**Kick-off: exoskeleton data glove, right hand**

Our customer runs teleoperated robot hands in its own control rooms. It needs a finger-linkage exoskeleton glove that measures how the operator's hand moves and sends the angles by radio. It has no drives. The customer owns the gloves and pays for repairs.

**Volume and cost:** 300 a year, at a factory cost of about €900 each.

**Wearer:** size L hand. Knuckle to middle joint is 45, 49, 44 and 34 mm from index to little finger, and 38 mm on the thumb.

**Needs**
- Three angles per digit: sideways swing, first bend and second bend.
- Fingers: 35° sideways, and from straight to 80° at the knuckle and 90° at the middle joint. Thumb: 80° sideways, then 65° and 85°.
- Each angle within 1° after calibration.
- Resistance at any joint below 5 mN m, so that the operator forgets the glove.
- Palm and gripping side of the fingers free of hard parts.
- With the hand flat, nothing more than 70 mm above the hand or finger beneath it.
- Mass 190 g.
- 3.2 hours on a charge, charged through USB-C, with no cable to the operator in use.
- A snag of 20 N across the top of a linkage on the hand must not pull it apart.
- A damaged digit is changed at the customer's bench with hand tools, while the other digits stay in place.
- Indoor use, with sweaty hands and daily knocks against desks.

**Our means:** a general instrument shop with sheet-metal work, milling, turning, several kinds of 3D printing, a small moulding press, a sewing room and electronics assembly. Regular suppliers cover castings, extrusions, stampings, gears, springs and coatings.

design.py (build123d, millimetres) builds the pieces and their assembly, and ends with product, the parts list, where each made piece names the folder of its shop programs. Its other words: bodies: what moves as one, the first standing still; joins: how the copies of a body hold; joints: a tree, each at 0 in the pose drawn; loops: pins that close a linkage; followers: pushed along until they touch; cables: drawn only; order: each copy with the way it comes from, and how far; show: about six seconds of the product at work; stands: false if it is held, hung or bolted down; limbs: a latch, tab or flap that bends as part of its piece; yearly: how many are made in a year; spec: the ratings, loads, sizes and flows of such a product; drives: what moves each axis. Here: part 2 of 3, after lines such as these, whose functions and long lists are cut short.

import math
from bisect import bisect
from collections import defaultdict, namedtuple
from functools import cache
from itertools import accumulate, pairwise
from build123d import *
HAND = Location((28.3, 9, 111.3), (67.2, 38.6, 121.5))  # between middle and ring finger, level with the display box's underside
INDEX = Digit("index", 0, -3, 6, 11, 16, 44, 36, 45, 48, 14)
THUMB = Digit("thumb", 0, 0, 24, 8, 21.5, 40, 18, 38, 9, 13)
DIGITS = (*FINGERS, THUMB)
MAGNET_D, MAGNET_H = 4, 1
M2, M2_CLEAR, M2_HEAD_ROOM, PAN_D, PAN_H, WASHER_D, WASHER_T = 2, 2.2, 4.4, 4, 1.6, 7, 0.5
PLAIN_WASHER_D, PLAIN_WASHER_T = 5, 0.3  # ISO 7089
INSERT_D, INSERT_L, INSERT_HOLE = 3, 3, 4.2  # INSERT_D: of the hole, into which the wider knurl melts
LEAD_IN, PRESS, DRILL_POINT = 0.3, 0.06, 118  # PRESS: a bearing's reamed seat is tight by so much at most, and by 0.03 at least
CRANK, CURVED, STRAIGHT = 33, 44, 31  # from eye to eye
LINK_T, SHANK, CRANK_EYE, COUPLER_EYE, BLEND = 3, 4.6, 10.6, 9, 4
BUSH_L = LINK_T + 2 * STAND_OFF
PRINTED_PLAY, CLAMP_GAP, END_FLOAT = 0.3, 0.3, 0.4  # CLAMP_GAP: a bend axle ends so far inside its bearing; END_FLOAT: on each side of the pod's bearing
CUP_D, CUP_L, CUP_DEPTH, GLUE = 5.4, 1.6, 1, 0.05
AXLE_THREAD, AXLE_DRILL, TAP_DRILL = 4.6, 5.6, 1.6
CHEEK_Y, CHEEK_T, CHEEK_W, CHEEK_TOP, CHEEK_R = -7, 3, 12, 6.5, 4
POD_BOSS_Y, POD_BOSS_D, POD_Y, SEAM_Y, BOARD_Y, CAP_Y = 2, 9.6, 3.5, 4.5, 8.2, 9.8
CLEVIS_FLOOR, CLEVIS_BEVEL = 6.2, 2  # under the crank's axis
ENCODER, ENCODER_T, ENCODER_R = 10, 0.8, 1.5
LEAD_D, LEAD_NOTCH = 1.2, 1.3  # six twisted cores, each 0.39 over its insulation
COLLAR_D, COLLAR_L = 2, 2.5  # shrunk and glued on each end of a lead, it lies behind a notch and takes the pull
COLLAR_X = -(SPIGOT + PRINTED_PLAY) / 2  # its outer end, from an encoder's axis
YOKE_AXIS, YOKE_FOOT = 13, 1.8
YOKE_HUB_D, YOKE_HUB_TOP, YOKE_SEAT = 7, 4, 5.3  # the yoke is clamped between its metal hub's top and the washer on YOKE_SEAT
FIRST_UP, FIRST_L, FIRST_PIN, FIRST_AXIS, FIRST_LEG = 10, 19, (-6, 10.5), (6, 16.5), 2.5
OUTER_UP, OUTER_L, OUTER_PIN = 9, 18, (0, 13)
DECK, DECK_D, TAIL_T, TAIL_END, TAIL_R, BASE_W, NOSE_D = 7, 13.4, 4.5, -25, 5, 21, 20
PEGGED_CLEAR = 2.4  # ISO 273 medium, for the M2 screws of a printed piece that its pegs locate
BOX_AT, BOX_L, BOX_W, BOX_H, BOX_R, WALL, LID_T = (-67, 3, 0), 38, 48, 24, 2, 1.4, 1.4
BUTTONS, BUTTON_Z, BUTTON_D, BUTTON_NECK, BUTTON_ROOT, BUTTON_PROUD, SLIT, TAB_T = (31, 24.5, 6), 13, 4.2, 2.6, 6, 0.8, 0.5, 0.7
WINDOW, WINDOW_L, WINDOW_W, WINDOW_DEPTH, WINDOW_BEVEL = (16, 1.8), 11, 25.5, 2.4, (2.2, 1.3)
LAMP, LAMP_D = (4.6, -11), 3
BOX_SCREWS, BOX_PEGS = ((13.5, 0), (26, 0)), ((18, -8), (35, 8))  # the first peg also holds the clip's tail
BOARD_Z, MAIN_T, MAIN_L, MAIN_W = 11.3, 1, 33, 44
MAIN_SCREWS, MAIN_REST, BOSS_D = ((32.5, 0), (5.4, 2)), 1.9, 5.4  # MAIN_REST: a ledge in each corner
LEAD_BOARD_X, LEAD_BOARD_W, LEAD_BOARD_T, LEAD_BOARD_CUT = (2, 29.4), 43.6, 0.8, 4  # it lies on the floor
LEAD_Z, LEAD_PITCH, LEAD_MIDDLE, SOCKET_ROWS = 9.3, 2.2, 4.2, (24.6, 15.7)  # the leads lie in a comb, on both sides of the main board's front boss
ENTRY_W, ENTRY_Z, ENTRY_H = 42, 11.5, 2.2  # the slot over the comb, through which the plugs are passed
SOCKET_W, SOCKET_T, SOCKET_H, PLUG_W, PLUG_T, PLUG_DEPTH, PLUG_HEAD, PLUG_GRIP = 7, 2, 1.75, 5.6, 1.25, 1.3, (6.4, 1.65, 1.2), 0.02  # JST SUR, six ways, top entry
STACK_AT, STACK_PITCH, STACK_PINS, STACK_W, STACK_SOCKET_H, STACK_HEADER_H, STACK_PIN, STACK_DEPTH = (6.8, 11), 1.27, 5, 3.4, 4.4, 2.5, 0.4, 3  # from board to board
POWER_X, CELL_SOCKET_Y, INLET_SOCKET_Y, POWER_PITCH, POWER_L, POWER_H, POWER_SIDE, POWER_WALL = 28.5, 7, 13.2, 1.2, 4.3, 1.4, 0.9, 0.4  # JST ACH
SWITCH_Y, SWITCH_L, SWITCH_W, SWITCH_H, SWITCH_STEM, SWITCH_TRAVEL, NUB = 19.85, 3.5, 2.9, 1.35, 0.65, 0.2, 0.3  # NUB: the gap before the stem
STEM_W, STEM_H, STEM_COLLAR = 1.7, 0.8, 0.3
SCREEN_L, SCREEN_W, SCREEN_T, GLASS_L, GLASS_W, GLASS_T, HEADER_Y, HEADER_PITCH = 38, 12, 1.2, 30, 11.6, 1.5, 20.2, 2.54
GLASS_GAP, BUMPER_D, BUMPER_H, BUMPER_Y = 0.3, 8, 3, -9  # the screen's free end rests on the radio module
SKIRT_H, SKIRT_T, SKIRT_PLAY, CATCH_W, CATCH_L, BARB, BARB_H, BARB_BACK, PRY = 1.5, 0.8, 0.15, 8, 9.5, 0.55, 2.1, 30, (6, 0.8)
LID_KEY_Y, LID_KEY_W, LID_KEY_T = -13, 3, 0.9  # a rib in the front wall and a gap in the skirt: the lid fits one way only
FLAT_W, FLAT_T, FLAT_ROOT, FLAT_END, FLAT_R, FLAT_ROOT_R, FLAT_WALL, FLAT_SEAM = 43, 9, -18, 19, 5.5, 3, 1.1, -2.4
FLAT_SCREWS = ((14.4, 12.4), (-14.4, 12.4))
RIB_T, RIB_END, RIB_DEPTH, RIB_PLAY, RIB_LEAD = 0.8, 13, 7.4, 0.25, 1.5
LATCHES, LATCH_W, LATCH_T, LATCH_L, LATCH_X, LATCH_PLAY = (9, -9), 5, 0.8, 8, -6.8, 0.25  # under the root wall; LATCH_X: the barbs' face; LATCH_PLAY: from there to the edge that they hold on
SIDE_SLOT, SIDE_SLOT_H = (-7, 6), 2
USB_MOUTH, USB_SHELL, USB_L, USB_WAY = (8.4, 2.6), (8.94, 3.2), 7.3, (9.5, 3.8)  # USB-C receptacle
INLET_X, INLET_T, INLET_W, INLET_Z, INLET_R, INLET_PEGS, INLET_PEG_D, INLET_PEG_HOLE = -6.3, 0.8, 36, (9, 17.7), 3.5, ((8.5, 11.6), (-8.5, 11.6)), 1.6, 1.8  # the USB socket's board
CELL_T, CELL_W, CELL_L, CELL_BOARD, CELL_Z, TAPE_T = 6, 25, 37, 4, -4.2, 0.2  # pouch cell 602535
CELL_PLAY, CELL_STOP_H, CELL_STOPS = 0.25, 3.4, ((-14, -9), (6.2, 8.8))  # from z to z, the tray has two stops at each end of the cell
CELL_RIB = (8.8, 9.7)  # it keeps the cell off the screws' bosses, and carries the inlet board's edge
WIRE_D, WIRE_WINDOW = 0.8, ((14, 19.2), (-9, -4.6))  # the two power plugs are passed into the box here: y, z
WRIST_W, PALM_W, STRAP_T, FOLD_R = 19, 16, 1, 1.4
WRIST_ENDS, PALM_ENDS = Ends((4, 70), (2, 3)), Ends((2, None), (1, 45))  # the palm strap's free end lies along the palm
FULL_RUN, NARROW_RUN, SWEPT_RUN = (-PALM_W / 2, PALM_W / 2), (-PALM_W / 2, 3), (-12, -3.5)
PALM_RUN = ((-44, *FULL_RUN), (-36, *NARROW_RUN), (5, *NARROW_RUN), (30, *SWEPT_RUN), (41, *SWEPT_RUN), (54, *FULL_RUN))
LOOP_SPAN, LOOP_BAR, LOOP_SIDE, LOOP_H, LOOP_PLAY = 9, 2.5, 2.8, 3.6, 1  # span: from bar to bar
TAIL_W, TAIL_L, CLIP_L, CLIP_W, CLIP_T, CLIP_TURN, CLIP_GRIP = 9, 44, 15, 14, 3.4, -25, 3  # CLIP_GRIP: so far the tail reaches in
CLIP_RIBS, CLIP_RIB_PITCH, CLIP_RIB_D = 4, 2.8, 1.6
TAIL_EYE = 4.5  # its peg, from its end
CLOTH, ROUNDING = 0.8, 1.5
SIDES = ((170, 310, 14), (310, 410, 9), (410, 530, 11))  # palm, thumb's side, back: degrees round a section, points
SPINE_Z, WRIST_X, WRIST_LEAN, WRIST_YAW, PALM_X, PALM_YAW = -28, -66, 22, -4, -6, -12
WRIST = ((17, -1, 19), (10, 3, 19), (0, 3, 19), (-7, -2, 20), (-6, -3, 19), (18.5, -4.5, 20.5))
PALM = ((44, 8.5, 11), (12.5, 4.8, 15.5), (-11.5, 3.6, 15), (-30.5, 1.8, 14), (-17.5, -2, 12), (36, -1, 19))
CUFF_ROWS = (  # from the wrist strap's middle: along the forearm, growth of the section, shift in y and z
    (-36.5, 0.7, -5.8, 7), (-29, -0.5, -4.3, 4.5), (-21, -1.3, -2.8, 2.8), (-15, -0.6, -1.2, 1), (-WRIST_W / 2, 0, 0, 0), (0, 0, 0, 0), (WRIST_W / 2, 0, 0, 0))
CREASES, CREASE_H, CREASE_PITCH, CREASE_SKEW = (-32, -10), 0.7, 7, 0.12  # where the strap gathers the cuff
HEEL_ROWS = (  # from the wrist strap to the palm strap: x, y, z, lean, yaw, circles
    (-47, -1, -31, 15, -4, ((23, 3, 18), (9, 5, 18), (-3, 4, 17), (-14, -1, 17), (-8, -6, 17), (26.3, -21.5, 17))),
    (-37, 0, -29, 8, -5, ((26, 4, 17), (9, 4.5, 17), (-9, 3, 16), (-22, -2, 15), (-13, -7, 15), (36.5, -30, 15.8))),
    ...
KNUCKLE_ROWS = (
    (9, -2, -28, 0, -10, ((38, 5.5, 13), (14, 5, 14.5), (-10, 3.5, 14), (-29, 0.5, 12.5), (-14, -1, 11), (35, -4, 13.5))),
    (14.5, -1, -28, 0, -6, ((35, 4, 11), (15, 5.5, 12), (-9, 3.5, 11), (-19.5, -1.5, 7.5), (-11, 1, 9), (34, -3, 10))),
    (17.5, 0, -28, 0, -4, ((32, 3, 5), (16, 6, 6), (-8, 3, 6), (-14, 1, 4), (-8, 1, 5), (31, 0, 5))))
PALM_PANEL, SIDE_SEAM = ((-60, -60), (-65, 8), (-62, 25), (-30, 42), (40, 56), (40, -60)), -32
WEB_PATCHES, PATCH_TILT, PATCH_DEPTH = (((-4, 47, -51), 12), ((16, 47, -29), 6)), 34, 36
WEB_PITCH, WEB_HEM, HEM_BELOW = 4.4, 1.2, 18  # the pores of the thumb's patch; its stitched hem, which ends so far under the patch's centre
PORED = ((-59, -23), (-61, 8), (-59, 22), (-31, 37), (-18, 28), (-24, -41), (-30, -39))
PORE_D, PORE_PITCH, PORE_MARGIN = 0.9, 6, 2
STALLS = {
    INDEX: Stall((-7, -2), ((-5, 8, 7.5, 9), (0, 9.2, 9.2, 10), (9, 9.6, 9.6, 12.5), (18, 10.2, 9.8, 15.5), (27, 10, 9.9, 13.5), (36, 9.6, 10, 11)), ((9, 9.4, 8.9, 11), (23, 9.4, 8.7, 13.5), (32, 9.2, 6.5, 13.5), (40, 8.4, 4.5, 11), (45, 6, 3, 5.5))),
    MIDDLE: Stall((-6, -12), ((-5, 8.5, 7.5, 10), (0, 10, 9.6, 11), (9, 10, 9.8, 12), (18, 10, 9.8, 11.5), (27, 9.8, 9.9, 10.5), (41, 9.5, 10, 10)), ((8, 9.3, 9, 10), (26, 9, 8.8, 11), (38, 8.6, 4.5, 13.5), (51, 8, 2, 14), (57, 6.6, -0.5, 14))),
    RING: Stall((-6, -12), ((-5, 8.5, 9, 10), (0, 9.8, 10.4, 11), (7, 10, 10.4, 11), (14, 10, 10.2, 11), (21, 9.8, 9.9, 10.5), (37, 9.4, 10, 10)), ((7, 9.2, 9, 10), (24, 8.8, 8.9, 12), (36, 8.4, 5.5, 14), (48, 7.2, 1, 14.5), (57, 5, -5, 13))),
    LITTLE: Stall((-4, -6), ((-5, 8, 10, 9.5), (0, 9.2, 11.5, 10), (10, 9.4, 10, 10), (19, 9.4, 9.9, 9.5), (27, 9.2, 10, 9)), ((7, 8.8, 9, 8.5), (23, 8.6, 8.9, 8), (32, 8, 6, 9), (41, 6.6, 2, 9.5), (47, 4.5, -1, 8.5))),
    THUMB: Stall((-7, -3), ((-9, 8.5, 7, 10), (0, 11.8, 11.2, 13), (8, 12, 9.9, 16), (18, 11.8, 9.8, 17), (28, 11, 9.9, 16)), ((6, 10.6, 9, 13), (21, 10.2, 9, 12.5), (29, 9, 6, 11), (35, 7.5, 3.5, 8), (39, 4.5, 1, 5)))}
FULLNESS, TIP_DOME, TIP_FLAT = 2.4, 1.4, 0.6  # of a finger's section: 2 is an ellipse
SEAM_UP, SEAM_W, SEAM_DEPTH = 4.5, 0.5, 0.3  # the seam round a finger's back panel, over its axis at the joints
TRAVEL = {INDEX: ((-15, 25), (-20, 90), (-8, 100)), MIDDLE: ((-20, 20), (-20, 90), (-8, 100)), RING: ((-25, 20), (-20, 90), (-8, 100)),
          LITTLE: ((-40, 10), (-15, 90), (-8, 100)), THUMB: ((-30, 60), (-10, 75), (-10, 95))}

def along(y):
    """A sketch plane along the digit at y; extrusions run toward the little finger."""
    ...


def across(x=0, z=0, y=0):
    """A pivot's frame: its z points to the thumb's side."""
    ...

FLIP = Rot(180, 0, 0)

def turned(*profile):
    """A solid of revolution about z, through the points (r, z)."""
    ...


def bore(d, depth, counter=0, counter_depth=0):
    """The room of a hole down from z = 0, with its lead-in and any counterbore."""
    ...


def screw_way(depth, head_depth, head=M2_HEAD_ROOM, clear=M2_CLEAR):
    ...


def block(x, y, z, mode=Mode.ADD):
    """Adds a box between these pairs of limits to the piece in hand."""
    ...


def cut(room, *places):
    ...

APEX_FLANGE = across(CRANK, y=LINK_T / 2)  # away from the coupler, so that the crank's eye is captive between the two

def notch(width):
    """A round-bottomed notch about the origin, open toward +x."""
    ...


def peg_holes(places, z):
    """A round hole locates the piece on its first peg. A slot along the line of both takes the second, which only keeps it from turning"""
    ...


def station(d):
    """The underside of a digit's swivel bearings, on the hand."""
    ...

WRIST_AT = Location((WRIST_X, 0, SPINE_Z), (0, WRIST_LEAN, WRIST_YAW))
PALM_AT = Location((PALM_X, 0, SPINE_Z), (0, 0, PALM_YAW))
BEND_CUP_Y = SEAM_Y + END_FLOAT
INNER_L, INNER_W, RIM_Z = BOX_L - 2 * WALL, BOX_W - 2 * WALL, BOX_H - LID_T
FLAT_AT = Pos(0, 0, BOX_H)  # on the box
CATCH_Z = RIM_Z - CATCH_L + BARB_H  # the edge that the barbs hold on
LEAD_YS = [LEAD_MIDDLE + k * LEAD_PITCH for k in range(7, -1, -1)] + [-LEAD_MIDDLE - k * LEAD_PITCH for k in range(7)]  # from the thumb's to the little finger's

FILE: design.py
def make_display_box():
    inside = BOX_W / 2 - WALL
    with BuildPart() as box:
        with BuildSketch():
            with Locations((BOX_L / 2, 0)):
                RectangleRounded(BOX_L, BOX_W, BOX_R)
        extrude(amount=RIM_Z)
        fillet(box.faces().sort_by(Axis.Z)[0].edges(), 1)
        with BuildSketch(Plane.XY.offset(WALL)):
            with Locations((BOX_L / 2, 0)):
                RectangleRounded(INNER_L, INNER_W, BOX_R - WALL + 0.2)
        extrude(amount=BOX_H, mode=Mode.SUBTRACT)
        with BuildSketch(Plane.XY.offset(WALL)):
            with Locations(*MAIN_SCREWS):
                Circle(BOSS_D / 2)
            with Locations((BOX_L / 2, 0)):
                with GridLocations(INNER_L - MAIN_REST, INNER_W - MAIN_REST, 2, 2):
                    Rectangle(MAIN_REST, MAIN_REST)
        extrude(amount=BOARD_Z - WALL)
        block((BOX_L - WALL - LID_KEY_T, BOX_L - WALL), (LID_KEY_Y - LID_KEY_W / 2, LID_KEY_Y + LID_KEY_W / 2), (RIM_Z - 2 * SKIRT_H, RIM_Z - 0.1))
        shelf = LEAD_Z - COLLAR_D / 2  # the leads' collars lie on it
        block((BOX_L - WALL - COLLAR_L, BOX_L - WALL), (-inside, inside), (shelf - WALL, shelf))
        add(FLAT_AT * housing_base())
        cut(bore(INSERT_D, INSERT_HOLE), *(Pos(x, y, BOARD_Z) for x, y in MAIN_SCREWS))
        cut(bore(PEGGED_CLEAR, WALL), *(Pos(x, y, WALL) for x, y in BOX_SCREWS))
        peg_holes(BOX_PEGS, 0)
        with BuildSketch(along(BOX_W / 2)):  # the keyhole slits that free the buttons
            with Locations(*((x, BUTTON_Z) for x in BUTTONS)):
                Circle(BUTTON_D / 2 + SLIT)
                Rectangle(BUTTON_NECK + 2 * SLIT, BUTTON_Z - BUTTON_ROOT, align=(Align.CENTER, Align.MAX))
                Circle(BUTTON_D / 2, mode=Mode.SUBTRACT)
                Rectangle(BUTTON_NECK, BUTTON_Z - BUTTON_ROOT, align=(Align.CENTER, Align.MAX), mode=Mode.SUBTRACT)
        extrude(amount=WALL, mode=Mode.SUBTRACT)
        head = BUTTON_D / 2 - 0.1
        for x in BUTTONS:
            add(across(x, BUTTON_Z, BOX_W / 2) * turned((0, 0), (head, 0), (head, BUTTON_PROUD - 0.2), (head - 0.2, BUTTON_PROUD), (0, BUTTON_PROUD)))
            block((x - BUTTON_D / 2, x + BUTTON_D / 2), (inside, BOX_W / 2 - TAB_T), (BUTTON_ROOT, BUTTON_Z - 0.6), Mode.SUBTRACT)
            block((x - 0.8, x + 0.8), (SWITCH_Y + SWITCH_W / 2 + SWITCH_STEM + NUB, inside), (BUTTON_Z - 0.4, BUTTON_Z + 0.8))
        with BuildSketch(Plane.YZ.offset(BOX_L)):
            with Locations((0, ENTRY_Z)):
                SlotOverall(ENTRY_W, ENTRY_H)
            with Locations(*((y, (LEAD_Z + ENTRY_Z) / 2) for y in LEAD_YS)):  # the comb; the main board keeps the collars down behind its teeth
                SlotCenterToCenter(ENTRY_Z - LEAD_Z, LEAD_NOTCH, rotation=90)
        extrude(amount=-WALL, mode=Mode.SUBTRACT)
        block((-FLAT_WALL, WALL), WIRE_WINDOW[0], [BOX_H + z for z in WIRE_WINDOW[1]], Mode.SUBTRACT)
        for x, way in ((WALL, -1), (BOX_L - WALL, 1)):  # grooves for the lid's barbs
            block((x, x + way * (BARB + 0.1)), (-CATCH_W / 2 - 0.3, CATCH_W / 2 + 0.3), (CATCH_Z - BARB_H, CATCH_Z), Mode.SUBTRACT)
        block(((BOX_L - PRY[0]) / 2, (BOX_L + PRY[0]) / 2), (-BOX_W / 2, -inside), (RIM_Z - PRY[1], RIM_Z), Mode.SUBTRACT)  # a blade lifts the lid here
    return box.part


def make_box_lid():
    with BuildPart() as lid:
        with BuildSketch(Plane.XY.offset(RIM_Z)):
            with Locations((BOX_L / 2, 0)):
                RectangleRounded(BOX_L, BOX_W, BOX_R)
        extrude(amount=LID_T)
        fillet(lid.faces().sort_by(Axis.Z)[-1].edges(), 0.8)
        chamfer(lid.faces().sort_by(Axis.Z)[0].edges(), LEAD_IN)
        with BuildSketch(Plane.XY.offset(RIM_Z)):
            with Locations((BOX_L / 2, 0)):
                RectangleRounded(INNER_L - 2 * SKIRT_PLAY, INNER_W - 2 * SKIRT_PLAY, 1)
                Rectangle(INNER_L - 2 * (SKIRT_PLAY + SKIRT_T), INNER_W - 2 * (SKIRT_PLAY + SKIRT_T), mode=Mode.SUBTRACT)
                Rectangle(BOX_L, CATCH_W + 2 * SLIT, mode=Mode.SUBTRACT)
            with Locations((BOX_L, LID_KEY_Y)):
                Rectangle(BOX_L, LID_KEY_W + 2 * SLIT, mode=Mode.SUBTRACT)
        extrude(amount=-SKIRT_H)
        for way in (1, -1):
            face = BOX_L / 2 + way * (INNER_L / 2 - SKIRT_PLAY)
            with BuildSketch(along(CATCH_W / 2)):  # the barb's back slopes, so that it holds without play and lets go to a blade
                with BuildLine():
                    barb, back, slope = face + way * (SKIRT_PLAY + BARB), face - way * SKIRT_T, math.tan(math.radians(BARB_BACK))
                    Polyline((face, RIM_Z), (face, CATCH_Z + slope * SKIRT_PLAY), (barb, CATCH_Z - slope * BARB), (barb, CATCH_Z - slope * BARB - 0.3),
                             (face, RIM_Z - CATCH_L), (back, RIM_Z - CATCH_L), (back, RIM_Z), close=True)
                make_face()
            extrude(amount=CATCH_W, dir=(0, -1, 0))
        with BuildSketch(Plane.XY.offset(RIM_Z)):
            with Locations(WINDOW):
                Rectangle(WINDOW_L + 2 * WINDOW_BEVEL[0] + 1, WINDOW_W + 2 * WINDOW_BEVEL[1] + 1)
        extrude(amount=LID_T - WINDOW_DEPTH)
        for depth, grow in ((0, WINDOW_BEVEL), (WINDOW_DEPTH, (0, 0))):
            with BuildSketch(Plane.XY.offset(BOX_H - depth)):
                with Locations(WINDOW):
                    Rectangle(WINDOW_L + 2 * grow[0], WINDOW_W + 2 * grow[1])
        loft(ruled=True, mode=Mode.SUBTRACT)
        block((0, RIB_PLAY), (-FLAT_W / 2 - RIB_PLAY, FLAT_W / 2 + RIB_PLAY), (RIM_Z, BOX_H), Mode.SUBTRACT)  # clear of the flat housing
        cut(bore(LAMP_D - 2 * LEAD_IN, LID_T), Pos(*LAMP, BOX_H))
    return lid.part


# ---- flat housing

def flat_outline(inset):
    with BuildSketch() as outline:
        with Locations((0, FLAT_ROOT + inset)):
            Rectangle(FLAT_W - 2 * inset, FLAT_END - FLAT_ROOT - 2 * inset, align=(Align.CENTER, Align.MIN))
        fillet(outline.vertices().group_by(Axis.Y)[-1], FLAT_R - inset)
        fillet(outline.vertices().group_by(Axis.Y)[0], max(FLAT_ROOT_R - inset, 0.4))
    return outline.sketch


USB_X = INLET_X + INLET_T + USB_SHELL[1] / 2
FLAT_SCREW_SEAT = -FLAT_T + PAN_H + 0.1


def flat_openings():
    with BuildSketch(Plane.XY.offset(FLAT_END)) as mouth:
        with Locations((USB_X, 0)):
            Rectangle(*USB_WAY, rotation=90)
    extrude(mouth.sketch, amount=-FLAT_WALL, mode=Mode.SUBTRACT)


def housing_base():
    """The shallow half of the flat housing, printed with the box. Two ribs stiffen it. They step closely over the cell's stops and run into the tray's corners, which keeps its root under two latches"""
    rib, face = FLAT_W / 2 - FLAT_WALL - RIB_PLAY, FLAT_ROOT - SKIRT_PLAY
    with BuildPart() as base:
        with BuildSketch(Plane.YZ):
            add(flat_outline(0))
        extrude(amount=FLAT_SEAM)
        fillet(base.faces().sort_by(Axis.X)[-1].edges(), 0.8)
        with BuildSketch(Plane.YZ.offset(-FLAT_WALL)):
            add(flat_outline(FLAT_WALL))
        extrude(amount=-FLAT_T, mode=Mode.SUBTRACT)
        for inset, depth in ((FLAT_WALL + RIB_PLAY, RIB_DEPTH), (FLAT_WALL, -FLAT_SEAM - 0.2)):
            with BuildSketch(Plane.YZ.offset(-FLAT_WALL)):
                add(flat_outline(inset))
                Rectangle(2 * (rib - RIB_T), 2 * FLAT_W, mode=Mode.SUBTRACT)
                with Locations((0, RIB_END)):
                    Rectangle(FLAT_W, FLAT_W, align=(Align.CENTER, Align.MIN), mode=Mode.SUBTRACT)
            extrude(amount=depth - FLAT_WALL, dir=(-1, 0, 0))
        with BuildSketch():  # the ribs' lead-in
            with BuildLine():
                tip, inner = rib - RIB_T + LEAD_IN, rib - RIB_T
                Polyline((-RIB_DEPTH, tip), (RIB_LEAD - RIB_DEPTH, inner), (RIB_LEAD - RIB_DEPTH, -inner), (-RIB_DEPTH, -tip), close=True)
            make_face()
        extrude(amount=FLAT_END, both=True, mode=Mode.SUBTRACT)
        for low, high in CELL_STOPS:
            block((-FLAT_T, FLAT_WALL + CELL_STOP_H + PRINTED_PLAY - FLAT_T), (-FLAT_W, FLAT_W), (low - PRINTED_PLAY, high + PRINTED_PLAY), Mode.SUBTRACT)
        for y in LATCHES:
            block((FLAT_SEAM, 0), (y - LATCH_W / 2 - SLIT, y + LATCH_W / 2 + SLIT), (FLAT_ROOT, face + SLIT), Mode.SUBTRACT)  # a slit keeps the latch free of the root wall
            with BuildSketch(along(y)):
                with BuildLine():
                    Polyline((0, face), (LATCH_X, face), (LATCH_X, FLAT_ROOT + BARB), (LATCH_X - 0.3, FLAT_ROOT + BARB), (-LATCH_L, face - 0.2), (-LATCH_L, face - LATCH_T), (0, face - LATCH_T), close=True)
                make_face()
            extrude(amount=LATCH_W / 2, both=True)
        with BuildSketch(Plane.YZ.offset(-FLAT_WALL)):
            with Locations(*FLAT_SCREWS):
                Circle(BOSS_D / 2)
        extrude(amount=INLET_X + INLET_T + FLAT_WALL)
        for y, z in FLAT_SCREWS:
            cut(bore(INSERT_D, INSERT_HOLE), Pos(INLET_X + INLET_T, y, z) * Rot(0, -90, 0))
            cut(turned((0, 0), (TAP_DRILL / 2, 0), (TAP_DRILL / 2, INLET_X), (0, INLET_X)), Pos(0, y, z) * Rot(0, 90, 0))
        flat_openings()
    return base.part


def make_housing_tray():
    """It locates the cell on all four sides and goes straight on, so nothing of the other half meets the pouch."""
    floor, end, wall = FLAT_WALL - FLAT_T, CELL_L / 2 + CELL_PLAY, FLAT_W / 2 - FLAT_WALL
    with BuildPart() as tray:
        with BuildSketch(Plane.YZ.offset(FLAT_SEAM)):
            add(flat_outline(0))
        extrude(amount=-FLAT_T - FLAT_SEAM)
        fillet(tray.faces().sort_by(Axis.X)[0].edges(), 1.2)
        chamfer(tray.faces().sort_by(Axis.X)[-1].edges(), 0.2)
        with BuildSketch(Plane.YZ.offset(floor)):
            add(flat_outline(FLAT_WALL))
        extrude(amount=FLAT_T, mode=Mode.SUBTRACT)
        with BuildSketch(Plane.YZ.offset(floor)):
            with Locations(*FLAT_SCREWS):
                Circle(M2_HEAD_ROOM / 2 + 0.9)
            with Locations(*INLET_PEGS):
                Circle(INLET_PEG_D / 2)
        extrude(amount=INLET_X - floor)
        with BuildSketch(Plane.YZ.offset(INLET_X)):
            with Locations(*INLET_PEGS):
                Circle(INLET_PEG_D / 2)
        extrude(amount=INLET_T + LEAD_IN, taper=10)
        block((floor, INLET_X), (-INLET_W / 2, INLET_W / 2), CELL_RIB)
        for low, high in CELL_STOPS:
            with BuildSketch(Plane.XY.offset(low)):  # each stop has a lead-in for the cell
                with BuildLine():
                    top = floor + CELL_STOP_H
                    Polyline((floor, end), (top - 3 * LEAD_IN, end), (top, end + 2 * LEAD_IN), (top, wall), (floor, wall), close=True)
                make_face()
                mirror(about=Plane.XZ)
            extrude(amount=high - low, dir=(0, 0, 1))
        cut(screw_way(FLAT_T + INLET_X, FLAT_T + FLAT_SCREW_SEAT), *(Pos(-FLAT_T, y, z) * Rot(0, -90, 0) for y, z in FLAT_SCREWS))
        block((FLAT_SEAM, FLAT_SEAM - SIDE_SLOT_H), (FLAT_W / 2, FLAT_W / 2 - FLAT_WALL), SIDE_SLOT, Mode.SUBTRACT)
        for y in LATCHES:
            block((LATCH_X + LATCH_PLAY, floor), (y - LATCH_W / 2 - PRINTED_PLAY, y + LATCH_W / 2 + PRINTED_PLAY), (FLAT_ROOT, FLAT_ROOT + FLAT_WALL), Mode.SUBTRACT)
        flat_openings()
    return tray.part


# ---- boards, bare

def make_encoder_board():
    with BuildPart() as board:
        with BuildSketch():
            RectangleRounded(ENCODER, ENCODER, ENCODER_R)
        extrude(amount=ENCODER_T)
    return board.part


HEADER_PINS = [(WINDOW[0] + (k - 1.5) * HEADER_PITCH, HEADER_Y) for k in range(4)]


def make_main_board():
    with BuildPart() as board:
        with BuildSketch() as outline:
            with Locations((BOX_L / 2, 0)):
                Rectangle(MAIN_L, MAIN_W)
            fillet(outline.vertices(), 0.7)
            with Locations(*MAIN_SCREWS):
                Circle(M2_CLEAR / 2, mode=Mode.SUBTRACT)
            with Locations(*HEADER_PINS):
                Circle(0.5, mode=Mode.SUBTRACT)
        extrude(amount=MAIN_T)
    return board.part


def make_lead_board():
    """It carries a socket for each sensor. The notch round the main board's rear boss keys it."""
    (rear, front), (boss_x, boss_y) = LEAD_BOARD_X, MAIN_SCREWS[1]
    with BuildPart() as board:
        with BuildSketch() as outline:
            with Locations((rear, 0)):
                Rectangle(front - rear, LEAD_BOARD_W, align=(Align.MIN, Align.CENTER))
            chamfer(outline.vertices().group_by(Axis.X)[0], LEAD_BOARD_CUT)
            with Locations((boss_x, boss_y)):
                add(notch(BOSS_D + 2 * PRINTED_PLAY), rotation=180, mode=Mode.SUBTRACT)
            with Locations(*BOX_SCREWS):
                Circle(M2_CLEAR / 2, mode=Mode.SUBTRACT)
        extrude(amount=LEAD_BOARD_T)
    return board.part


def make_inlet_board():
    """Its x lies across the housing, its y toward the socket."""
    with BuildPart() as board:
        with BuildSketch() as outline:
            with Locations((0, INLET_Z[0])):
                Rectangle(INLET_W, INLET_Z[1] - INLET_Z[0], align=(Align.CENTER, Align.MIN))
            fillet(outline.vertices().group_by(Axis.Y)[-1], INLET_R)
            with Locations(*FLAT_SCREWS):
                Circle(M2_CLEAR / 2, mode=Mode.SUBTRACT)
            with Locations(*INLET_PEGS):
                Circle(INLET_PEG_HOLE / 2, mode=Mode.SUBTRACT)
        extrude(amount=INLET_T)
    return board.part


# ---- bought parts

def ball_track(b, play):
    r, middle = b.inner / 2 + play, -b.width / 2
    return (r, middle + 0.55 + play), (r + 0.5, middle + 0.3 + play), (r + 0.5, middle - 0.3 - play), (r, middle - 0.55 - play)


def inner_ring(b):
    """A bearing lies under z = 0, its flange uppermost."""
    return turned((b.bore / 2, 0), (b.inner / 2, 0), *ball_track(b, 0), (b.inner / 2, -b.width), (b.bore / 2, -b.width))

def outer_ring(b):
    play, rim, sunk = 0.03, b.outside / 2 - 0.4, 0.25
    shield = b.inner / 2 + play
    return turned((shield, -sunk), (rim, -sunk), (rim, 0), (b.flange / 2, 0), (b.flange / 2, -b.lip), (b.outside / 2, -b.lip), (b.outside / 2, -b.width),
                  (rim, -b.width), (rim, sunk - b.width), (shield, sunk - b.width), *ball_track(b, play)[::-1])


def washer(bore_d, outside, t):
    return turned((bore_d / 2, 0), (outside / 2, 0), (outside / 2, t), (bore_d / 2, t))


def make_magnet():
    return turned((0, 0), (MAGNET_D / 2 - 0.1, 0), (MAGNET_D / 2, 0.1), (MAGNET_D / 2, MAGNET_H - 0.1), (MAGNET_D / 2 - 0.1, MAGNET_H), (0, MAGNET_H))


def shank(length):
    return (M2 / 2, 0), (M2 / 2, 0.25 - length), (M2 / 2 - 0.25, -length), (0, -length)


def socket_screw(length):
    """ISO 4762, M2."""
    with BuildPart() as screw:
        add(turned((0, 2), (1.7, 2), (1.9, 1.8), (1.9, 0), *shank(length)))
        with BuildSketch(Plane.XY.offset(2)):
            RegularPolygon(0.75, 6, major_radius=False)
        extrude(amount=-1.1, mode=Mode.SUBTRACT)
    return screw.part


def pan_screw(length):
    """ISO 7045, M2."""
    side = PAN_D / 2, 0.7
    with BuildPart() as screw:
        with BuildSketch(Plane.XZ):
            with BuildLine():
                Polyline(side, (PAN_D / 2, 0), *shank(length), (0, PAN_H))
                TangentArc((0, PAN_H), side, tangent=(1, 0))
            make_face()
        revolve(axis=Axis.Z)
        with BuildSketch(Plane.XY.offset(PAN_H)):
            Rectangle(2, 0.45)
            Rectangle(0.45, 2)
        extrude(amount=-0.9, mode=Mode.SUBTRACT)
    return screw.part


def plug_nose(grip):
    """Two cut corners key it."""
    with BuildPart() as nose:
        with BuildSketch(Plane.XY.offset(SOCKET_H)) as section:
            Rectangle(PLUG_W + 2 * grip, PLUG_T)
            chamfer(section.vertices().group_by(Axis.Y)[0], 0.3)
        extrude(amount=-PLUG_DEPTH)
    return nose.part


def make_lead_socket():
    """It stands on z = 0 and opens upward."""
    with BuildPart() as socket:
        block((-SOCKET_W / 2, SOCKET_W / 2), (-SOCKET_T / 2, SOCKET_T / 2), (0, SOCKET_H))
        add(plug_nose(0), mode=Mode.SUBTRACT)
    return socket.part


def make_lead_plug():
    with BuildPart() as plug:
        with Locations((0, 0, SOCKET_H)):
            Box(*PLUG_HEAD, align=(Align.CENTER, Align.CENTER, Align.MIN))
        add(plug_nose(PLUG_GRIP))
    return plug.part


STACK_H = BOARD_Z - WALL - LEAD_BOARD_T


def stack_half(low, high, pin, mode):
    """An insulator between two heights over the lead board, with its two rows of pins or of holes for them."""
    with BuildPart() as half:
        block((-STACK_W / 2, STACK_W / 2), (-STACK_PINS * STACK_PITCH / 2, STACK_PINS * STACK_PITCH / 2), (low, high))
        with BuildSketch(Plane.XY.offset(STACK_SOCKET_H - STACK_DEPTH)):
            with GridLocations(STACK_PITCH, STACK_PITCH, 2, STACK_PINS):
                Rectangle(pin, pin)
        extrude(amount=STACK_H - STACK_SOCKET_H + STACK_DEPTH, mode=mode)
    return half.part


def make_stack_socket():
    return stack_half(0, STACK_SOCKET_H, STACK_PIN + GLUE, Mode.SUBTRACT)


def make_stack_header():
    return stack_half(STACK_H - STACK_HEADER_H, STACK_H, STACK_PIN, Mode.ADD)


def power_plug(ways, grip=PLUG_GRIP):
    """It is pressed into its socket from above, and its wires leave toward -x, so it fits one way only."""
    half = ways * POWER_PITCH / 2 + POWER_SIDE - POWER_WALL + grip
    with BuildPart() as plug:
        block((-POWER_L / 2, POWER_L / 2 - 2 * POWER_WALL), (-half, half), (POWER_WALL / 2, POWER_H))
    return plug.part


def power_socket(ways):
    half = ways * POWER_PITCH / 2 + POWER_SIDE
    with BuildPart() as socket:
        block((-POWER_L / 2, POWER_L / 2), (-half, half), (0, POWER_H))
        add(power_plug(ways, 0), mode=Mode.SUBTRACT)
    return socket.part


def make_side_switch():
    with BuildPart() as switch:
        block((-SWITCH_L / 2, SWITCH_L / 2), (-SWITCH_W / 2, SWITCH_W / 2), (0, SWITCH_H))
        add(switch_stem(0.03, SWITCH_TRAVEL), mode=Mode.SUBTRACT)
    return switch.part


def switch_stem(play=0, travel=0):
    collar, z = SWITCH_W / 2 - 2 * STEM_COLLAR, ((SWITCH_H - STEM_H) / 2 - play, (SWITCH_H + STEM_H) / 2 + play)
    with BuildPart() as stem:
        block((-STEM_W / 2 - play, STEM_W / 2 + play), (collar, SWITCH_W / 2 + SWITCH_STEM), z)
        block((-STEM_W / 2 - STEM_COLLAR - play, STEM_W / 2 + STEM_COLLAR + play), (collar - STEM_COLLAR - travel, collar), z)
    return stem.part


GLASS_Z = BOX_H - WINDOW_DEPTH - GLASS_GAP - GLASS_T  # its underside


def make_screen_module():
    under, end = GLASS_Z - SCREEN_T, HEADER_Y + 1.6
    with BuildPart() as module:
        block((WINDOW[0] - SCREEN_W / 2, WINDOW[0] + SCREEN_W / 2), (end - SCREEN_L, end), (under, GLASS_Z))
        block((WINDOW[0] - 2 * HEADER_PITCH, WINDOW[0] + 2 * HEADER_PITCH), (HEADER_Y - HEADER_PITCH / 2, HEADER_Y + HEADER_PITCH / 2), (BOARD_Z + MAIN_T, under))
        with BuildSketch(Plane.XY.offset(BOARD_Z + MAIN_T)):
            with Locations(*HEADER_PINS):
                Rectangle(0.64, 0.64)
        extrude(amount=-3)
    return module.part


def make_screen_glass():
    with BuildPart() as glass:
        block((WINDOW[0] - GLASS_W / 2, WINDOW[0] + GLASS_W / 2), (WINDOW[1] - GLASS_L / 2, WINDOW[1] + GLASS_L / 2), (GLASS_Z, GLASS_Z + GLASS_T))
    return glass.part


def make_usb_socket():
    """It lies on z = 0, its mouth at y = 0."""
    with BuildPart() as socket:
        with BuildSketch(along(0)):
            with Locations((0, USB_SHELL[1] / 2)):
                RectangleRounded(*USB_SHELL, 1.3)
        extrude(amount=USB_L)
        with BuildSketch(along(0)):
            with Locations((0, USB_SHELL[1] / 2)):
                RectangleRounded(*USB_MOUTH, 1.1)
        extrude(amount=6.2, mode=Mode.SUBTRACT)
        block((-3.35, 3.35), (-6.2, -1.5), (USB_SHELL[1] / 2 - 0.35, USB_SHELL[1] / 2 + 0.35))
    return socket.part


def make_cell():
    """It lies on z = 0, with its protection board under tape at +x."""
    with BuildPart() as cell:
        block((-CELL_L / 2, CELL_L / 2 - CELL_BOARD), (-CELL_W / 2, CELL_W / 2), (0, CELL_T))
        fillet(cell.edges().filter_by(Axis.X), 1.8)
        block((CELL_L / 2 - CELL_BOARD, CELL_L / 2), (1 - CELL_W / 2, CELL_W / 2 - 1), (0.6, 0.75 * CELL_T))
    return cell.part


def make_cell_tape():
    """Its pull tab stands up the tray's wall, behind the side slot."""
    wall, tab = FLAT_W / 2 - FLAT_WALL, [z - CELL_Z for z in SIDE_SLOT]
    with BuildPart() as tape:
        block((-CELL_L / 2 + 2, CELL_L / 2 - CELL_BOARD - 2), (3 - CELL_W / 2, CELL_W / 2 - 2), (0, TAPE_T))
        block((0, wall), tab, (0, TAPE_T))
        block((wall - TAPE_T, wall), tab, (0, FLAT_T + FLAT_SEAM - FLAT_WALL))
    return tape.part


def make_screen_bumper():
    return turned((0, 0), (BUMPER_D / 2, 0), (BUMPER_D / 2 - 0.5, -BUMPER_H), (0, -BUMPER_H))


def make_lead_collar():
    """As shrunk on its lead, along x."""
    with BuildPart() as collar:
        with BuildSketch(Plane.YZ):
            Circle(COLLAR_D / 2)
            Circle((LEAD_D + GLUE) / 2, mode=Mode.SUBTRACT)
        extrude(amount=COLLAR_L)
    return collar.part


def make_insert():
    return turned((M2 / 2, 0), (INSERT_D / 2, 0), (INSERT_D / 2, -INSERT_L), (M2 / 2, -INSERT_L))


# ---- straps

WRIST_WRAP = (WRIST[5], *WRIST[1:4])  # the loop lies between the last circle and the first
PALM_WRAP = (*PALM[:4], PALM[5])


def heading(a, b):
    """Of the tangent from circle a to circle b; r is positive for a turn to the left."""
    return math.atan2(b[1] - a[1], b[0] - a[0]) - math.asin((b[2] - a[2]) / math.dist(a[:2], b[:2]))


def rim(circle, way, out=0):
    y, z, r = circle
    return y + (r + out) * math.sin(way), z - (r + out) * math.cos(way)


def loop_place(wrap):
    """The middle of a strap's loop (y, z) and its heading."""
    way = heading(wrap[-1], wrap[0])
    a, b = (rim(c, way, STRAP_T + FOLD_R) for c in (wrap[-1], wrap[0]))
    return (a[0] + b[0]) / 2, (a[1] + b[1]) / 2, way


def strap_turns(wrap, folds):
    """The turns of a strap's middle line: each a circle, with the heading on to it and off it. Without a fold, the last end turns until it lies along the strap."""
    y, z, way = loop_place(wrap)
    bars = [(y + side * LOOP_SPAN / 2 * math.cos(way), z + side * LOOP_SPAN / 2 * math.sin(way), -FOLD_R - STRAP_T / 2) for side in (1, -1)]
    back = [(*c[:2], -c[2] - 1.5 * STRAP_T - 0.1) for c in (wrap[0], wrap[-1])]
    circles = [back[0], bars[0], *((*c[:2], c[2] + STRAP_T / 2) for c in wrap), bars[1], back[1]]
    ways = [heading(a, b) for a, b in pairwise(circles)]
    ways = [ways[0] + math.radians(folds[0]), *ways, ways[-1] - math.radians(folds[1]) if folds[1] else ways[-3] - math.pi]
    return [(c, on, on + math.copysign(((off - on) * math.copysign(1, c[2])) % math.tau, c[2])) for c, (on, off) in zip(circles, pairwise(ways))]


def strap(wrap, half, folds, tabs):
    turns = strap_turns(wrap, folds)
    with BuildPart() as band:
        with BuildSketch(Plane.YZ):
            with BuildLine():
                ends = []
                for out in (STRAP_T / 2, -STRAP_T / 2):
                    arcs = [[Vector(rim(c, way, out)) for way in (on, (on + off) / 2, off)] for c, on, off in turns]
                    start = arcs[0][0] - Vector(math.cos(turns[0][1]), math.sin(turns[0][1])) * tabs[0]
                    end = arcs[-1][2] + Vector(math.cos(turns[-1][2]), math.sin(turns[-1][2])) * tabs[1]
                    for arc in arcs:
                        ThreePointArc(*arc)
                    for a, b in zip([start, *(arc[2] for arc in arcs)], [*(arc[0] for arc in arcs), end]):
                        Line(a, b)
                    ends.append((start, end))
                for a, b in zip(*ends):
                    Line(a, b)
            make_face()
        extrude(amount=half, both=True)
    return band.part


def make_wrist_strap():
    return strap(WRIST_WRAP, WRIST_W / 2, *WRIST_ENDS)


def make_palm_strap():
    """Full width over the back of the hand and through its loop; under the loop's middle it follows the palm's run."""
    y, z, _ = loop_place(PALM_WRAP)
    run = ((-y - LOOP_SPAN, *FULL_RUN), *PALM_RUN, (y + LOOP_SPAN, *FULL_RUN))
    with BuildPart() as band:
        with BuildSketch(Plane.XY.offset(z)):
            with BuildLine():
                Polyline(*((front, at) for at, _, front in run), *((rear, at) for at, rear, _ in run[::-1]), close=True)
            make_face()
        extrude(amount=SPINE_Z, dir=(0, 0, 1))
        block(FULL_RUN, (run[0][0], run[-1][0]), (z, -SPINE_Z))
        add(strap(PALM_WRAP, PALM_W, *PALM_ENDS), mode=Mode.INTERSECT)
    return band.part


def strap_loop(width):
    inside = width + LOOP_PLAY
    with BuildPart() as loop:
        with BuildSketch() as sides:
            RectangleRounded(inside + 2 * LOOP_SIDE, LOOP_SPAN + 2 * LOOP_BAR, LOOP_SIDE - 0.2)
            Rectangle(inside, 2 * LOOP_SPAN, mode=Mode.SUBTRACT)
        extrude(amount=LOOP_H / 2, both=True)
        fillet(loop.edges().group_by(Axis.Z)[-1] + loop.edges().group_by(Axis.Z)[0], 0.6)
        with BuildSketch(Plane.YZ):
            with Locations((LOOP_SPAN / 2, 0), (-LOOP_SPAN / 2, 0)):
                Circle(LOOP_BAR / 2)
        extrude(amount=inside / 2 + 1, both=True)
    return loop.part


def make_strap_loop():
    return strap_loop(WRIST_W)


def make_palm_loop():
    return strap_loop(PALM_W)


def make_clip_tail():
    with BuildPart() as tail:
        with BuildSketch():
            Rectangle(TAIL_W, TAIL_L, align=(Align.CENTER, Align.MAX))
            with Locations((0, -TAIL_EYE)):
                Circle(M2_CLEAR / 2, mode=Mode.SUBTRACT)
        extrude(amount=STRAP_T)
    return tail.part


def make_clip():
    """The pronged half of a small buckle."""
    with BuildPart() as clip:
        with BuildSketch():
            with Locations((0, -CLIP_L / 4)):
                RectangleRounded(CLIP_W, CLIP_L / 2, 2)
            with Locations(*((way * CLIP_W / 3.5, -CLIP_L * 0.65) for way in (1, -1))):
                RectangleRounded(CLIP_W / 2.6, CLIP_L * 0.7, 1.5)
                with Locations((0, -1.5)):
                    SlotOverall(CLIP_L / 3.5, 1.8, rotation=90, mode=Mode.SUBTRACT)
        extrude(amount=CLIP_T / 2, both=True)
        with BuildSketch(along(-1)):
            with GridLocations(CLIP_RIB_PITCH, CLIP_T - CLIP_RIB_D / 4, CLIP_RIBS, 2):
                Circle(CLIP_RIB_D / 2)
        extrude(amount=CLIP_L / 2 - 1.5)
        block((-CLIP_W / 2, CLIP_W / 2), (-CLIP_L / 3, 0), (-STRAP_T / 2, STRAP_T / 2), Mode.SUBTRACT)
    return clip.part


# ---- the glove

def even(rows, steps, count):
    """Rows of numbers at even steps, on curves that pass through the given rows and never overshoot them."""
    rates = [[(v - u) / h for u, v in zip(a, b)] for a, b, h in zip(rows, rows[1:], steps)]
    slopes = [rates[0], *([2 * p * q / (p + q) if p * q > 0 else 0 for p, q in zip(a, b)] for a, b in pairwise(rates)), rates[-1]]
    marks = [0, *accumulate(steps)]
    for i in range(count):
        s = marks[-1] * i / (count - 1)
        k = min(bisect(marks, s) - 1, len(steps) - 1)
        t, h = (s - marks[k]) / steps[k], steps[k]
        yield [(1 + 2 * t) * (1 - t) ** 2 * a + t * (1 - t) ** 2 * h * p + t * t * (3 - 2 * t) * b + t * t * (t - 1) * h * q for a, b, p, q in zip(rows[k], rows[k + 1], slopes[k], slopes[k + 1])]


def lofted(sections, grow):
    """A smooth solid through sections (frame, points (y, z)), grown square to its skin."""
    planes = [Plane(frame) for frame, _ in sections]
    grid = [[plane.from_local_coords((0, y, z)) for y, z in points] for plane, (_, points) in zip(planes, sections)]
    wires, last = [], len(grid) - 1
    for k, (plane, row) in enumerate(zip(planes, grid)):
        points = []
        for j, p in enumerate(row):
            around = row[(j + 1) % len(row)] - row[j - 1]
            out = around.cross(grid[k + 1][j] - grid[k - 1][j] if 0 < k < last else plane.x_dir).normalized()
            points.append(p + (out / 2 + plane.x_dir if k == last else out) * grow)
        wires.append(Wire([Edge.make_spline(points, periodic=True, parameters=list(range(len(row) + 1)))]))
    return Solid.make_loft(wires)


def cloth(outer, inner):
    """The skin between two lofts, open at their wider end."""
    skins = [[*solid.faces().filter_by(GeomType.PLANE, reverse=True), *solid.faces().filter_by(GeomType.PLANE).sort_by(SortBy.AREA)] for solid in (outer, inner)]
    return Solid(Shell([Face(skins[0][-1].outer_wire(), [skins[1][-1].outer_wire()]), *skins[0][:-1], *skins[1][:-1]]))


def wrapped(circles):
    """Points of a taut cloth round the circles, evenly spaced on the thumb's side, the back and the palm."""
    points = []
    for first, last, count in SIDES:
        fine = []
        for degree in range(first, last + 1):
            ny, nz = math.cos(math.radians(degree)), math.sin(math.radians(degree))
            pull = [math.exp((y * ny + z * nz + r) / ROUNDING) for y, z, r in circles]
            fine.append([sum(w * (c[i] + c[2] * n) for w, c in zip(pull, circles)) / sum(pull) for i, n in enumerate((ny, nz))])
        run = [0, *accumulate(math.dist(a, b) for a, b in pairwise(fine))]
        spots = [(bisect(run, s := run[-1] * k / count) - 1, s) for k in range(count)]
        points += [[u + (v - u) * (s - run[i]) / (run[i + 1] - run[i]) for u, v in zip(fine[i], fine[i + 1])] for i, s in spots]
    return points


def creased(frame, points):
    """A section's points, raised and sunk by the cuff's creases."""
    x = (WRIST_AT.inverse() * frame).position.X
    height = CREASE_H * math.sin(math.pi * (x - CREASES[0]) / (CREASES[1] - CREASES[0])) if CREASES[0] < x < CREASES[1] else 0
    swell = [1 + height * math.sin(math.tau * (x + CREASE_SKEW * z) / CREASE_PITCH) / math.hypot(y, z) for y, z in points]
    return [(y * f, z * f) for (y, z), f in zip(points, swell)]


@cache
def hand_form(grow=0):
    """The glove's hand as a solid."""
    cuff = [(*(WRIST_AT * Pos(x, 0, 0)).position, WRIST_LEAN, WRIST_YAW, [(y + dy, z + dz, r + more) for y, z, r in WRIST]) for x, more, dy, dz in CUFF_ROWS]
    strapped = [(*(PALM_AT * Pos(x, 0, 0)).position, 0, PALM_YAW, PALM) for x in (SWEPT_RUN[0], 0, FULL_RUN[1])]
    rows = [[*row[:5], *(v for circle in row[5] for v in circle)] for row in (*cuff, *HEEL_ROWS, *strapped, *KNUCKLE_ROWS)]
    steps = [math.hypot(b[0] - a[0], max(abs(v - u) for u, v in zip(a[5:], b[5:]))) * (2.5 if k < len(cuff) - 3 else 1) for k, (a, b) in enumerate(pairwise(rows))]
    frames = [(Location((x, y, z), (0, lean, yaw)), c) for x, y, z, lean, yaw, *c in even(rows, steps, 64)]
    return lofted([(frame, creased(frame, wrapped(list(zip(c[::3], c[1::3], c[2::3]))))) for frame, c in frames], grow)


def swing_frame(d):
    return station(d) * Rot(0, 0, d.spread)


def knuckle_frame(d):
    return swing_frame(d) * Pos(d.knuckle, 0, -d.depth) * Rot(0, d.bend, 0)


def joint_frame(d):
    return knuckle_frame(d) * Pos(d.bone, 0, 0) * Rot(0, d.curl, 0)


def finger_section(half, back, belly, turns):
    """Points (y, z) round a finger, at these angles from its belly."""
    bulge = [(abs(math.cos(t)) ** FULLNESS + abs(math.sin(t)) ** FULLNESS) ** (-1 / FULLNESS) for t in turns]
    return [(half * f * math.sin(t), (back - belly) / 2 - (back + belly) / 2 * f * math.cos(t)) for t, f in zip(turns, bulge)]


def joint_size(d):
    return [(a + b) / 2 for a, b in zip(STALLS[d].first[-1][1:], STALLS[d].second[0][1:])]


@cache
def finger_form(d, grow=0):
    """A finger of the glove as a solid, on the hand."""
    _, first, second = STALLS[d]
    s, half, back, belly = second[-1]
    middle, radius = (back - belly) / 2, (back + belly) / 2 * TIP_FLAT
    second = (*second, (s + TIP_DOME, half * TIP_FLAT, middle + radius, radius - middle))
    curl = math.radians(d.curl)
    rows = [[s, 0, 0, *size] for s, *size in first] + [[d.bone, 0, d.curl / 2, *joint_size(d)]] + [[d.bone + s * math.cos(curl), -s * math.sin(curl), d.curl, *size] for s, *size in second]
    rows = even(rows, [math.hypot(math.dist(a[:2], b[:2]), b[3] - a[3]) for a, b in pairwise(rows)], 34)
    turns = [math.tau * (k + 0.5) / 14 for k in range(14)]
    return lofted([(knuckle_frame(d) * Location((x, 0, z), (0, lean, 0)), finger_section(*size, turns)) for x, z, lean, *size in rows], grow)


def largest(shape):
    return max(shape.solids(), key=lambda solid: solid.volume)


def beyond(frame):
    """A plane square to the frame's x."""
    return Plane(frame * Rot(0, 90, 0))


def patch_frame(centre):
    return Pos(centre) * Rot(-PATCH_TILT, 0, 0)


@cache
def suede_room():
    """All that is suede on the hand and on the thumb's web lies in this room."""
    with BuildPart() as room:
        with BuildSketch(Plane.XY.offset(SIDE_SEAM)) as panel:
            Polygon(*PALM_PANEL[::-1], align=None)
            fillet(panel.vertices(), 5)
        extrude(amount=-60, dir=(0, 0, 1))
        for centre, r in WEB_PATCHES:
            add(patch(centre, r))
    return room.part


def patch(centre, r):
    return patch_frame(centre) * turned((0, PATCH_DEPTH), (r, PATCH_DEPTH), (r, -PATCH_DEPTH), (0, -PATCH_DEPTH))


def pores(form, frame, field, reach=60, pitch=PORE_PITCH):
    """Punches square to the skin of a form, staggered over a field that is seen along the frame's z."""
    box, plane = field.bounding_box(), Plane(frame)
    spots = [(box.min.X + (i + j % 2 / 2) * pitch, box.min.Y + j * pitch / 2, 0) for j in range(int(2 * box.size.Y / pitch) + 1) for i in range(int(box.size.X / pitch) + 1)]
    hits = [form.find_intersection_points(Axis(plane.from_local_coords(spot) + plane.z_dir * reach, -plane.z_dir)) for spot in spots if field.is_inside(spot)]
    return [Solid.make_cylinder(PORE_D / 2, 4 * CLOTH, Plane(at - out * 2.5 * CLOTH, z_dir=out)) for (at, out), *_ in filter(None, hits)]


def web_pores(form):
    centre, r = WEB_PATCHES[0]
    return pores(form, patch_frame(centre), Face(Wire.make_circle(r - PORE_MARGIN - PORE_D / 2)), pitch=WEB_PITCH)


def hemmed(panel, under):
    """A panel with the line of stitches round the thumb's patch, sunk as far as the form under it."""
    centre, r = WEB_PATCHES[0]
    return largest(panel - (patch_frame(centre) * Pos(0, 0, -HEM_BELOW) * washer(2 * (r - WEB_HEM - SEAM_W), 2 * (r - WEB_HEM), PATCH_DEPTH + HEM_BELOW) - under))


@cache
def hand_cloth():
    with BuildPart() as glove:
        add(cloth(hand_form(), hand_form(-CLOTH)))
        for d in DIGITS:
            add(finger_form(d), mode=Mode.SUBTRACT)
    return largest(glove.part)


def make_glove_back():
    return largest(hand_cloth() - suede_room())


def make_glove_palm():
    punches = pores(hand_form(), Pos(0, 0, SIDE_SEAM) * FLIP, Face(Wire.make_polygon([(x, -y) for x, y in PORED]))) + web_pores(hand_form())
    return largest(hemmed(largest(hand_cloth() & suede_room()), hand_form(-SEAM_DEPTH)) - punches)


def creases(d):
    _, bends, curls = TRAVEL[d]
    return (knuckle_frame(d), STALLS[d].first[1][1:], bends[1] - d.bend), (joint_frame(d) * Rot(0, -d.curl / 2, 0), joint_size(d), curls[1] - d.curl)


def tuck(frame, size, angle, belly=False):
    """Slack over a joint: it lies folded under the next part, and is drawn out as the joint moves"""
    turns = [math.radians(degree) for degree in (range(-42, 43, 14) if belly else range(110, 251, 20))]
    with BuildPart() as fold:
        for under in (CLOTH / 2, CLOTH + 0.1):
            with BuildSketch(Plane.YZ):
                with BuildLine():
                    outer, inner = (finger_section(*(v - less for v in size), turns) for less in (under, 2 * CLOTH))
                    for points in (outer, inner):
                        Spline(points)
                    for k in (0, -1):
                        Line(outer[k], inner[k])
                make_face()
            if under < CLOTH:
                extrude(amount=-math.copysign(CLOTH, angle), dir=(1, 0, 0))
            else:
                revolve(axis=Axis((0, 0, 0), (0, -angle if belly else angle, 0)), revolution_arc=abs(angle))
    return frame * fold.part


@cache
def stall(d):
    """A finger's cloth in three: behind the knuckle, up to the middle joint, and beyond it."""
    knuckle, joint = creases(d)
    whole = cloth(finger_form(d), finger_form(d, -CLOTH))
    rest, tip = (largest(whole.split(beyond(joint[0]), keep)) for keep in (Keep.BOTTOM, Keep.TOP))
    root, first = (largest(rest.split(beyond(knuckle[0]), keep)) for keep in (Keep.BOTTOM, Keep.TOP))
    return root, first, tip


def seam_frame(d, outer, near, far):
    """On a finger's first or outer segment, a frame whose x runs along a seam: near over the axis at the joints, and far at the tip."""
    if not outer:
        return knuckle_frame(d) * Pos(0, 0, near)
    return joint_frame(d) * Location((0, 0, near), (0, math.degrees(math.atan2(near - far, STALLS[d].second[-1][0])), 0))


def suede_side(d, outer):
    """The room of the suede on a finger's first or outer segment."""
    room = seam_frame(d, outer, *STALLS[d].seam) * Box(150, 40, 40, align=(Align.CENTER, Align.CENTER, Align.MAX), mode=Mode.PRIVATE)
    return room + patch(*WEB_PATCHES[d is INDEX]) if d in (THUMB, INDEX) and not outer else room


def knit(d, outer):
    """The knit of a finger's first or outer segment. On the four fingers a seam runs round the back panel."""
    panel = largest(stall(d)[1 + outer] - suede_side(d, outer))
    if d is THUMB:
        return panel
    seam = seam_frame(d, outer, SEAM_UP, STALLS[d].second[-1][2] - SEAM_UP / 2) * Box(150, 40, SEAM_W, mode=Mode.PRIVATE)
    return largest(panel - (seam - finger_form(d, -SEAM_DEPTH)))


def suede(d, outer):
    """The suede of a finger's first or outer segment, with its pores."""
    _, first, second = STALLS[d]
    frame, rows, end = (joint_frame(d), second, second[-2][0]) if outer else (knuckle_frame(d), first, d.bone - PORE_PITCH)
    field = Pos((end + PORE_PITCH) / 2, 0) * Face.make_rect(end - PORE_PITCH, 2 * rows[-2][1] - PORE_MARGIN)
    punches = pores(finger_form(d), frame * FLIP, field, rows[-2][3] + PORE_PITCH)
    panel = largest(stall(d)[1 + outer] & suede_side(d, outer))
    if d is THUMB and not outer:
        return largest(hemmed(panel, finger_form(d, -SEAM_DEPTH)) - (punches + web_pores(finger_form(d))))
    return largest(panel - punches)


def make_glove_root(d):
    (frame, size, angle), _ = creases(d)
    return largest(stall(d)[0] + tuck(frame, size, angle / 2))


def make_glove_first(d):
    knuckle, joint = creases(d)
    return largest(knit(d, False) + tuck(*knuckle[:2], -knuckle[2] / 2) + tuck(*joint[:2], joint[2] / 2))


def make_glove_tip(d):
    _, (frame, size, angle) = creases(d)
    return largest(knit(d, True) + tuck(frame, size, -angle / 2))


def with_slack(panel, d, toward):
    return largest(panel + tuck(*creases(d)[1][:2], toward * d.curl / 2, belly=True)) if d is INDEX else panel


def make_glove_first_suede(d):
    return with_slack(suede(d, False), d, 1)


def make_glove_tip_suede(d):
    return with_slack(suede(d, True), d, -1)


# ---- where each copy stands, what it moves with, how it is held and when it goes in

PLACES, BODIES, JOINS = defaultdict(list), defaultdict(list, hand=[]), []


def copy(piece, place, body="hand"):
    """Lists one more copy of a piece, placed on the hand, and gives its name."""
    PLACES[piece].append(HAND * place)
    name = f"{piece}-{len(PLACES[piece])}"
    BODIES[body].append(name)
    return name


def point(frame, *at):
    return [round(v, 3) for v in (HAND * frame * Pos(*at or (0, 0, 0))).position]


def way(frame, *to):
    return [round(v, 5) for v in ((HAND * frame * Pos(*to)).position - (HAND * frame).position).normalized()]


def put(names, frame=None, to=(0, 0, 1), travel=15):
    step = {"put": [names] if isinstance(names, str) else list(names)}
    return step if frame is None else {**step, "from": way(frame, *to), "travel": travel}


def group(name, steps, *motion, **more):
    """What is built aside, and then put in as one."""
    return [{"group": name, "steps": steps}, put("@" + name, *motion, **more)]


def bearing(kind, frame, housing, fixed, turning):
    outer, inner = copy(f"{kind} outer ring", frame, fixed), copy(f"{kind} inner ring", frame, turning)
    JOINS.append([outer, housing, "press"])
    return put([outer, inner], frame)


def magnet_shaft(kind, frame, body, hub):
    """An axle with its magnet, put in tip first. Its knurl bites into the hub."""
    axle, magnet = copy(kind, frame, body), copy("Magnet", frame * Pos(0, 0, CUP_DEPTH - CUP_L - MAGNET_H), body)
    JOINS.extend([[magnet, axle, "glue"], [axle, hub, "press"]])
    return group(axle.lower(), [put(axle), put(magnet, frame, (0, 0, -1))], frame, (0, 0, -1), 22)


def encoder(frame, holder, body="hand"):
    """An encoder board, chip upward, and the collar of its lead. Soft glue beds them, and peels for a repair."""
    parts = copy("Encoder board", frame, body), copy("Lead collar", frame * Pos(COLLAR_X, 0, ENCODER_T + COLLAR_D / 2), body)
    JOINS.extend([part, holder, "glue"] for part in parts)
    return parts


def sensed_pivot(fork_at, fork, cap_piece, crank_at, fixed, turning, coupler_body, turned_round=False):
    """Bearings, crank, axle, encoder and cap of one clevis: the steps before the fork is mounted, and those after."""
    pod = fork_at * across()
    before = [bearing("Pivot bearing", pod * Pos(0, 0, CHEEK_Y) * FLIP, fork, fixed, turning), bearing("Sensor bearing", pod * Pos(0, 0, SEAM_Y), fork, fixed, turning)]
    piece, link_at = ("Thumb crank", crank_at * FLIP) if turned_round else ("Crank", crank_at)
    link = copy(piece, link_at, turning)
    eye = bearing("Pivot bearing", crank_at * APEX_FLANGE, link, turning, coupler_body)
    (board, collar), cover = encoder(pod * Pos(0, 0, BOARD_Y + ENCODER_T) * FLIP, fork, fixed), copy(cap_piece, fork_at, fixed)
    JOINS.append([cover, fork, "glue"])
    after = [*group(link.lower(), [put(link), eye], fork_at, (0, 0, 1), 25), *magnet_shaft("Bend axle", link_at * across(y=BEND_CUP_Y) * FLIP, turning, link),
             put(copy("Pan screw M2x4", pod * Pos(0, 0, CHEEK_Y) * FLIP, turning), pod, (0, 0, -1)), put(collar, pod), put(board, pod), put(cover, pod)]
    return before, after

def sleeve(pin, body):
    return put(copy("Pivot sleeve", pin * Pos(0, 0, LINK_T / 2), body), pin)


def pin_screw(pin, body):
    return put(copy("Socket screw M2x6", pin * Pos(0, 0, -LINK_T / 2 - BUSH_L) * FLIP, body), pin, (0, 0, -1))


def bushed(piece, at, pins, body):
    """A coupler with its two bushes, put on the sleeve at its first pin."""
    link, bushes = copy(piece, at, body), [copy("Pivot bush", pin * Pos(0, 0, -LINK_T / 2), body) for pin in pins]
    JOINS.extend([bush, link, "press"] for bush in bushes)
    return group(link.lower(), [put(link), put(bushes, pins[0], (0, 0, -1))], pins[0], (0, 0, -1))


def yoke_clamp(at, body):
    """The washer is slid in over the yoke's floor, under the pod's bearing, and drops into its counterbore."""
    seated, lift = at * Pos(0, 0, YOKE_SEAT), YOKE_AXIS - CLEVIS_FLOOR - YOKE_SEAT + LEAD_IN
    path = [[length * v for v in way(at, *to)] for length, to in ((lift, (0, 0, 1)), (CHEEK_W, (1, 0, 0)))]
    return [{"put": [copy("Yoke washer", seated, body)], "path": path}, put(copy("Pan screw M2x5", seated * Pos(0, 0, PLAIN_WASHER_T), body), at)]


def insert(frame, holder):
    name = copy("Insert", frame)
    JOINS.append([name, holder, "press"])  # knurled, and sunk in hot
    return put(name, frame)


def apex(a, c, first, second):
    """Where two links from a and c meet, above the finger."""
    span = (c - a).length
    on, unit = (first**2 - second**2 + span**2) / (2 * span), (c - a) / span
    return a + unit * on + Vector(-unit.Z, 0, unit.X) * math.sqrt(first**2 - on**2)


@cache
def skeleton(d, flex=0, curl=0):
    """A link's frame stands at its first eye and points to its second."""
    swing, bone = swing_frame(d), knuckle_frame(d) * Rot(0, flex, 0)
    first, outer = bone * Pos(d.saddle, 0, FIRST_UP), bone * Pos(d.bone, 0, 0) * Rot(0, d.curl + curl, 0) * Pos(d.outer, 0, OUTER_UP)
    a = Vector(0, 0, DECK + YOKE_AXIS)
    c, e, g = ((swing.inverse() * frame * Pos(x, 0, z)).position for frame, (x, z) in ((first, FIRST_PIN), (first, FIRST_AXIS), (outer, OUTER_PIN)))
    b, f = apex(a, c, CRANK, CURVED), apex(e, g, CRANK, STRAIGHT)
    links = [swing * Location(p, (0, -math.degrees(math.atan2(q.Z - p.Z, q.X - p.X)), 0)) for p, q in ((a, b), (b, c), (e, f), (f, g))]
    return swing * Pos(0, 0, DECK) * Rot(0, 0, 180 * (d is THUMB)), first, outer, *links
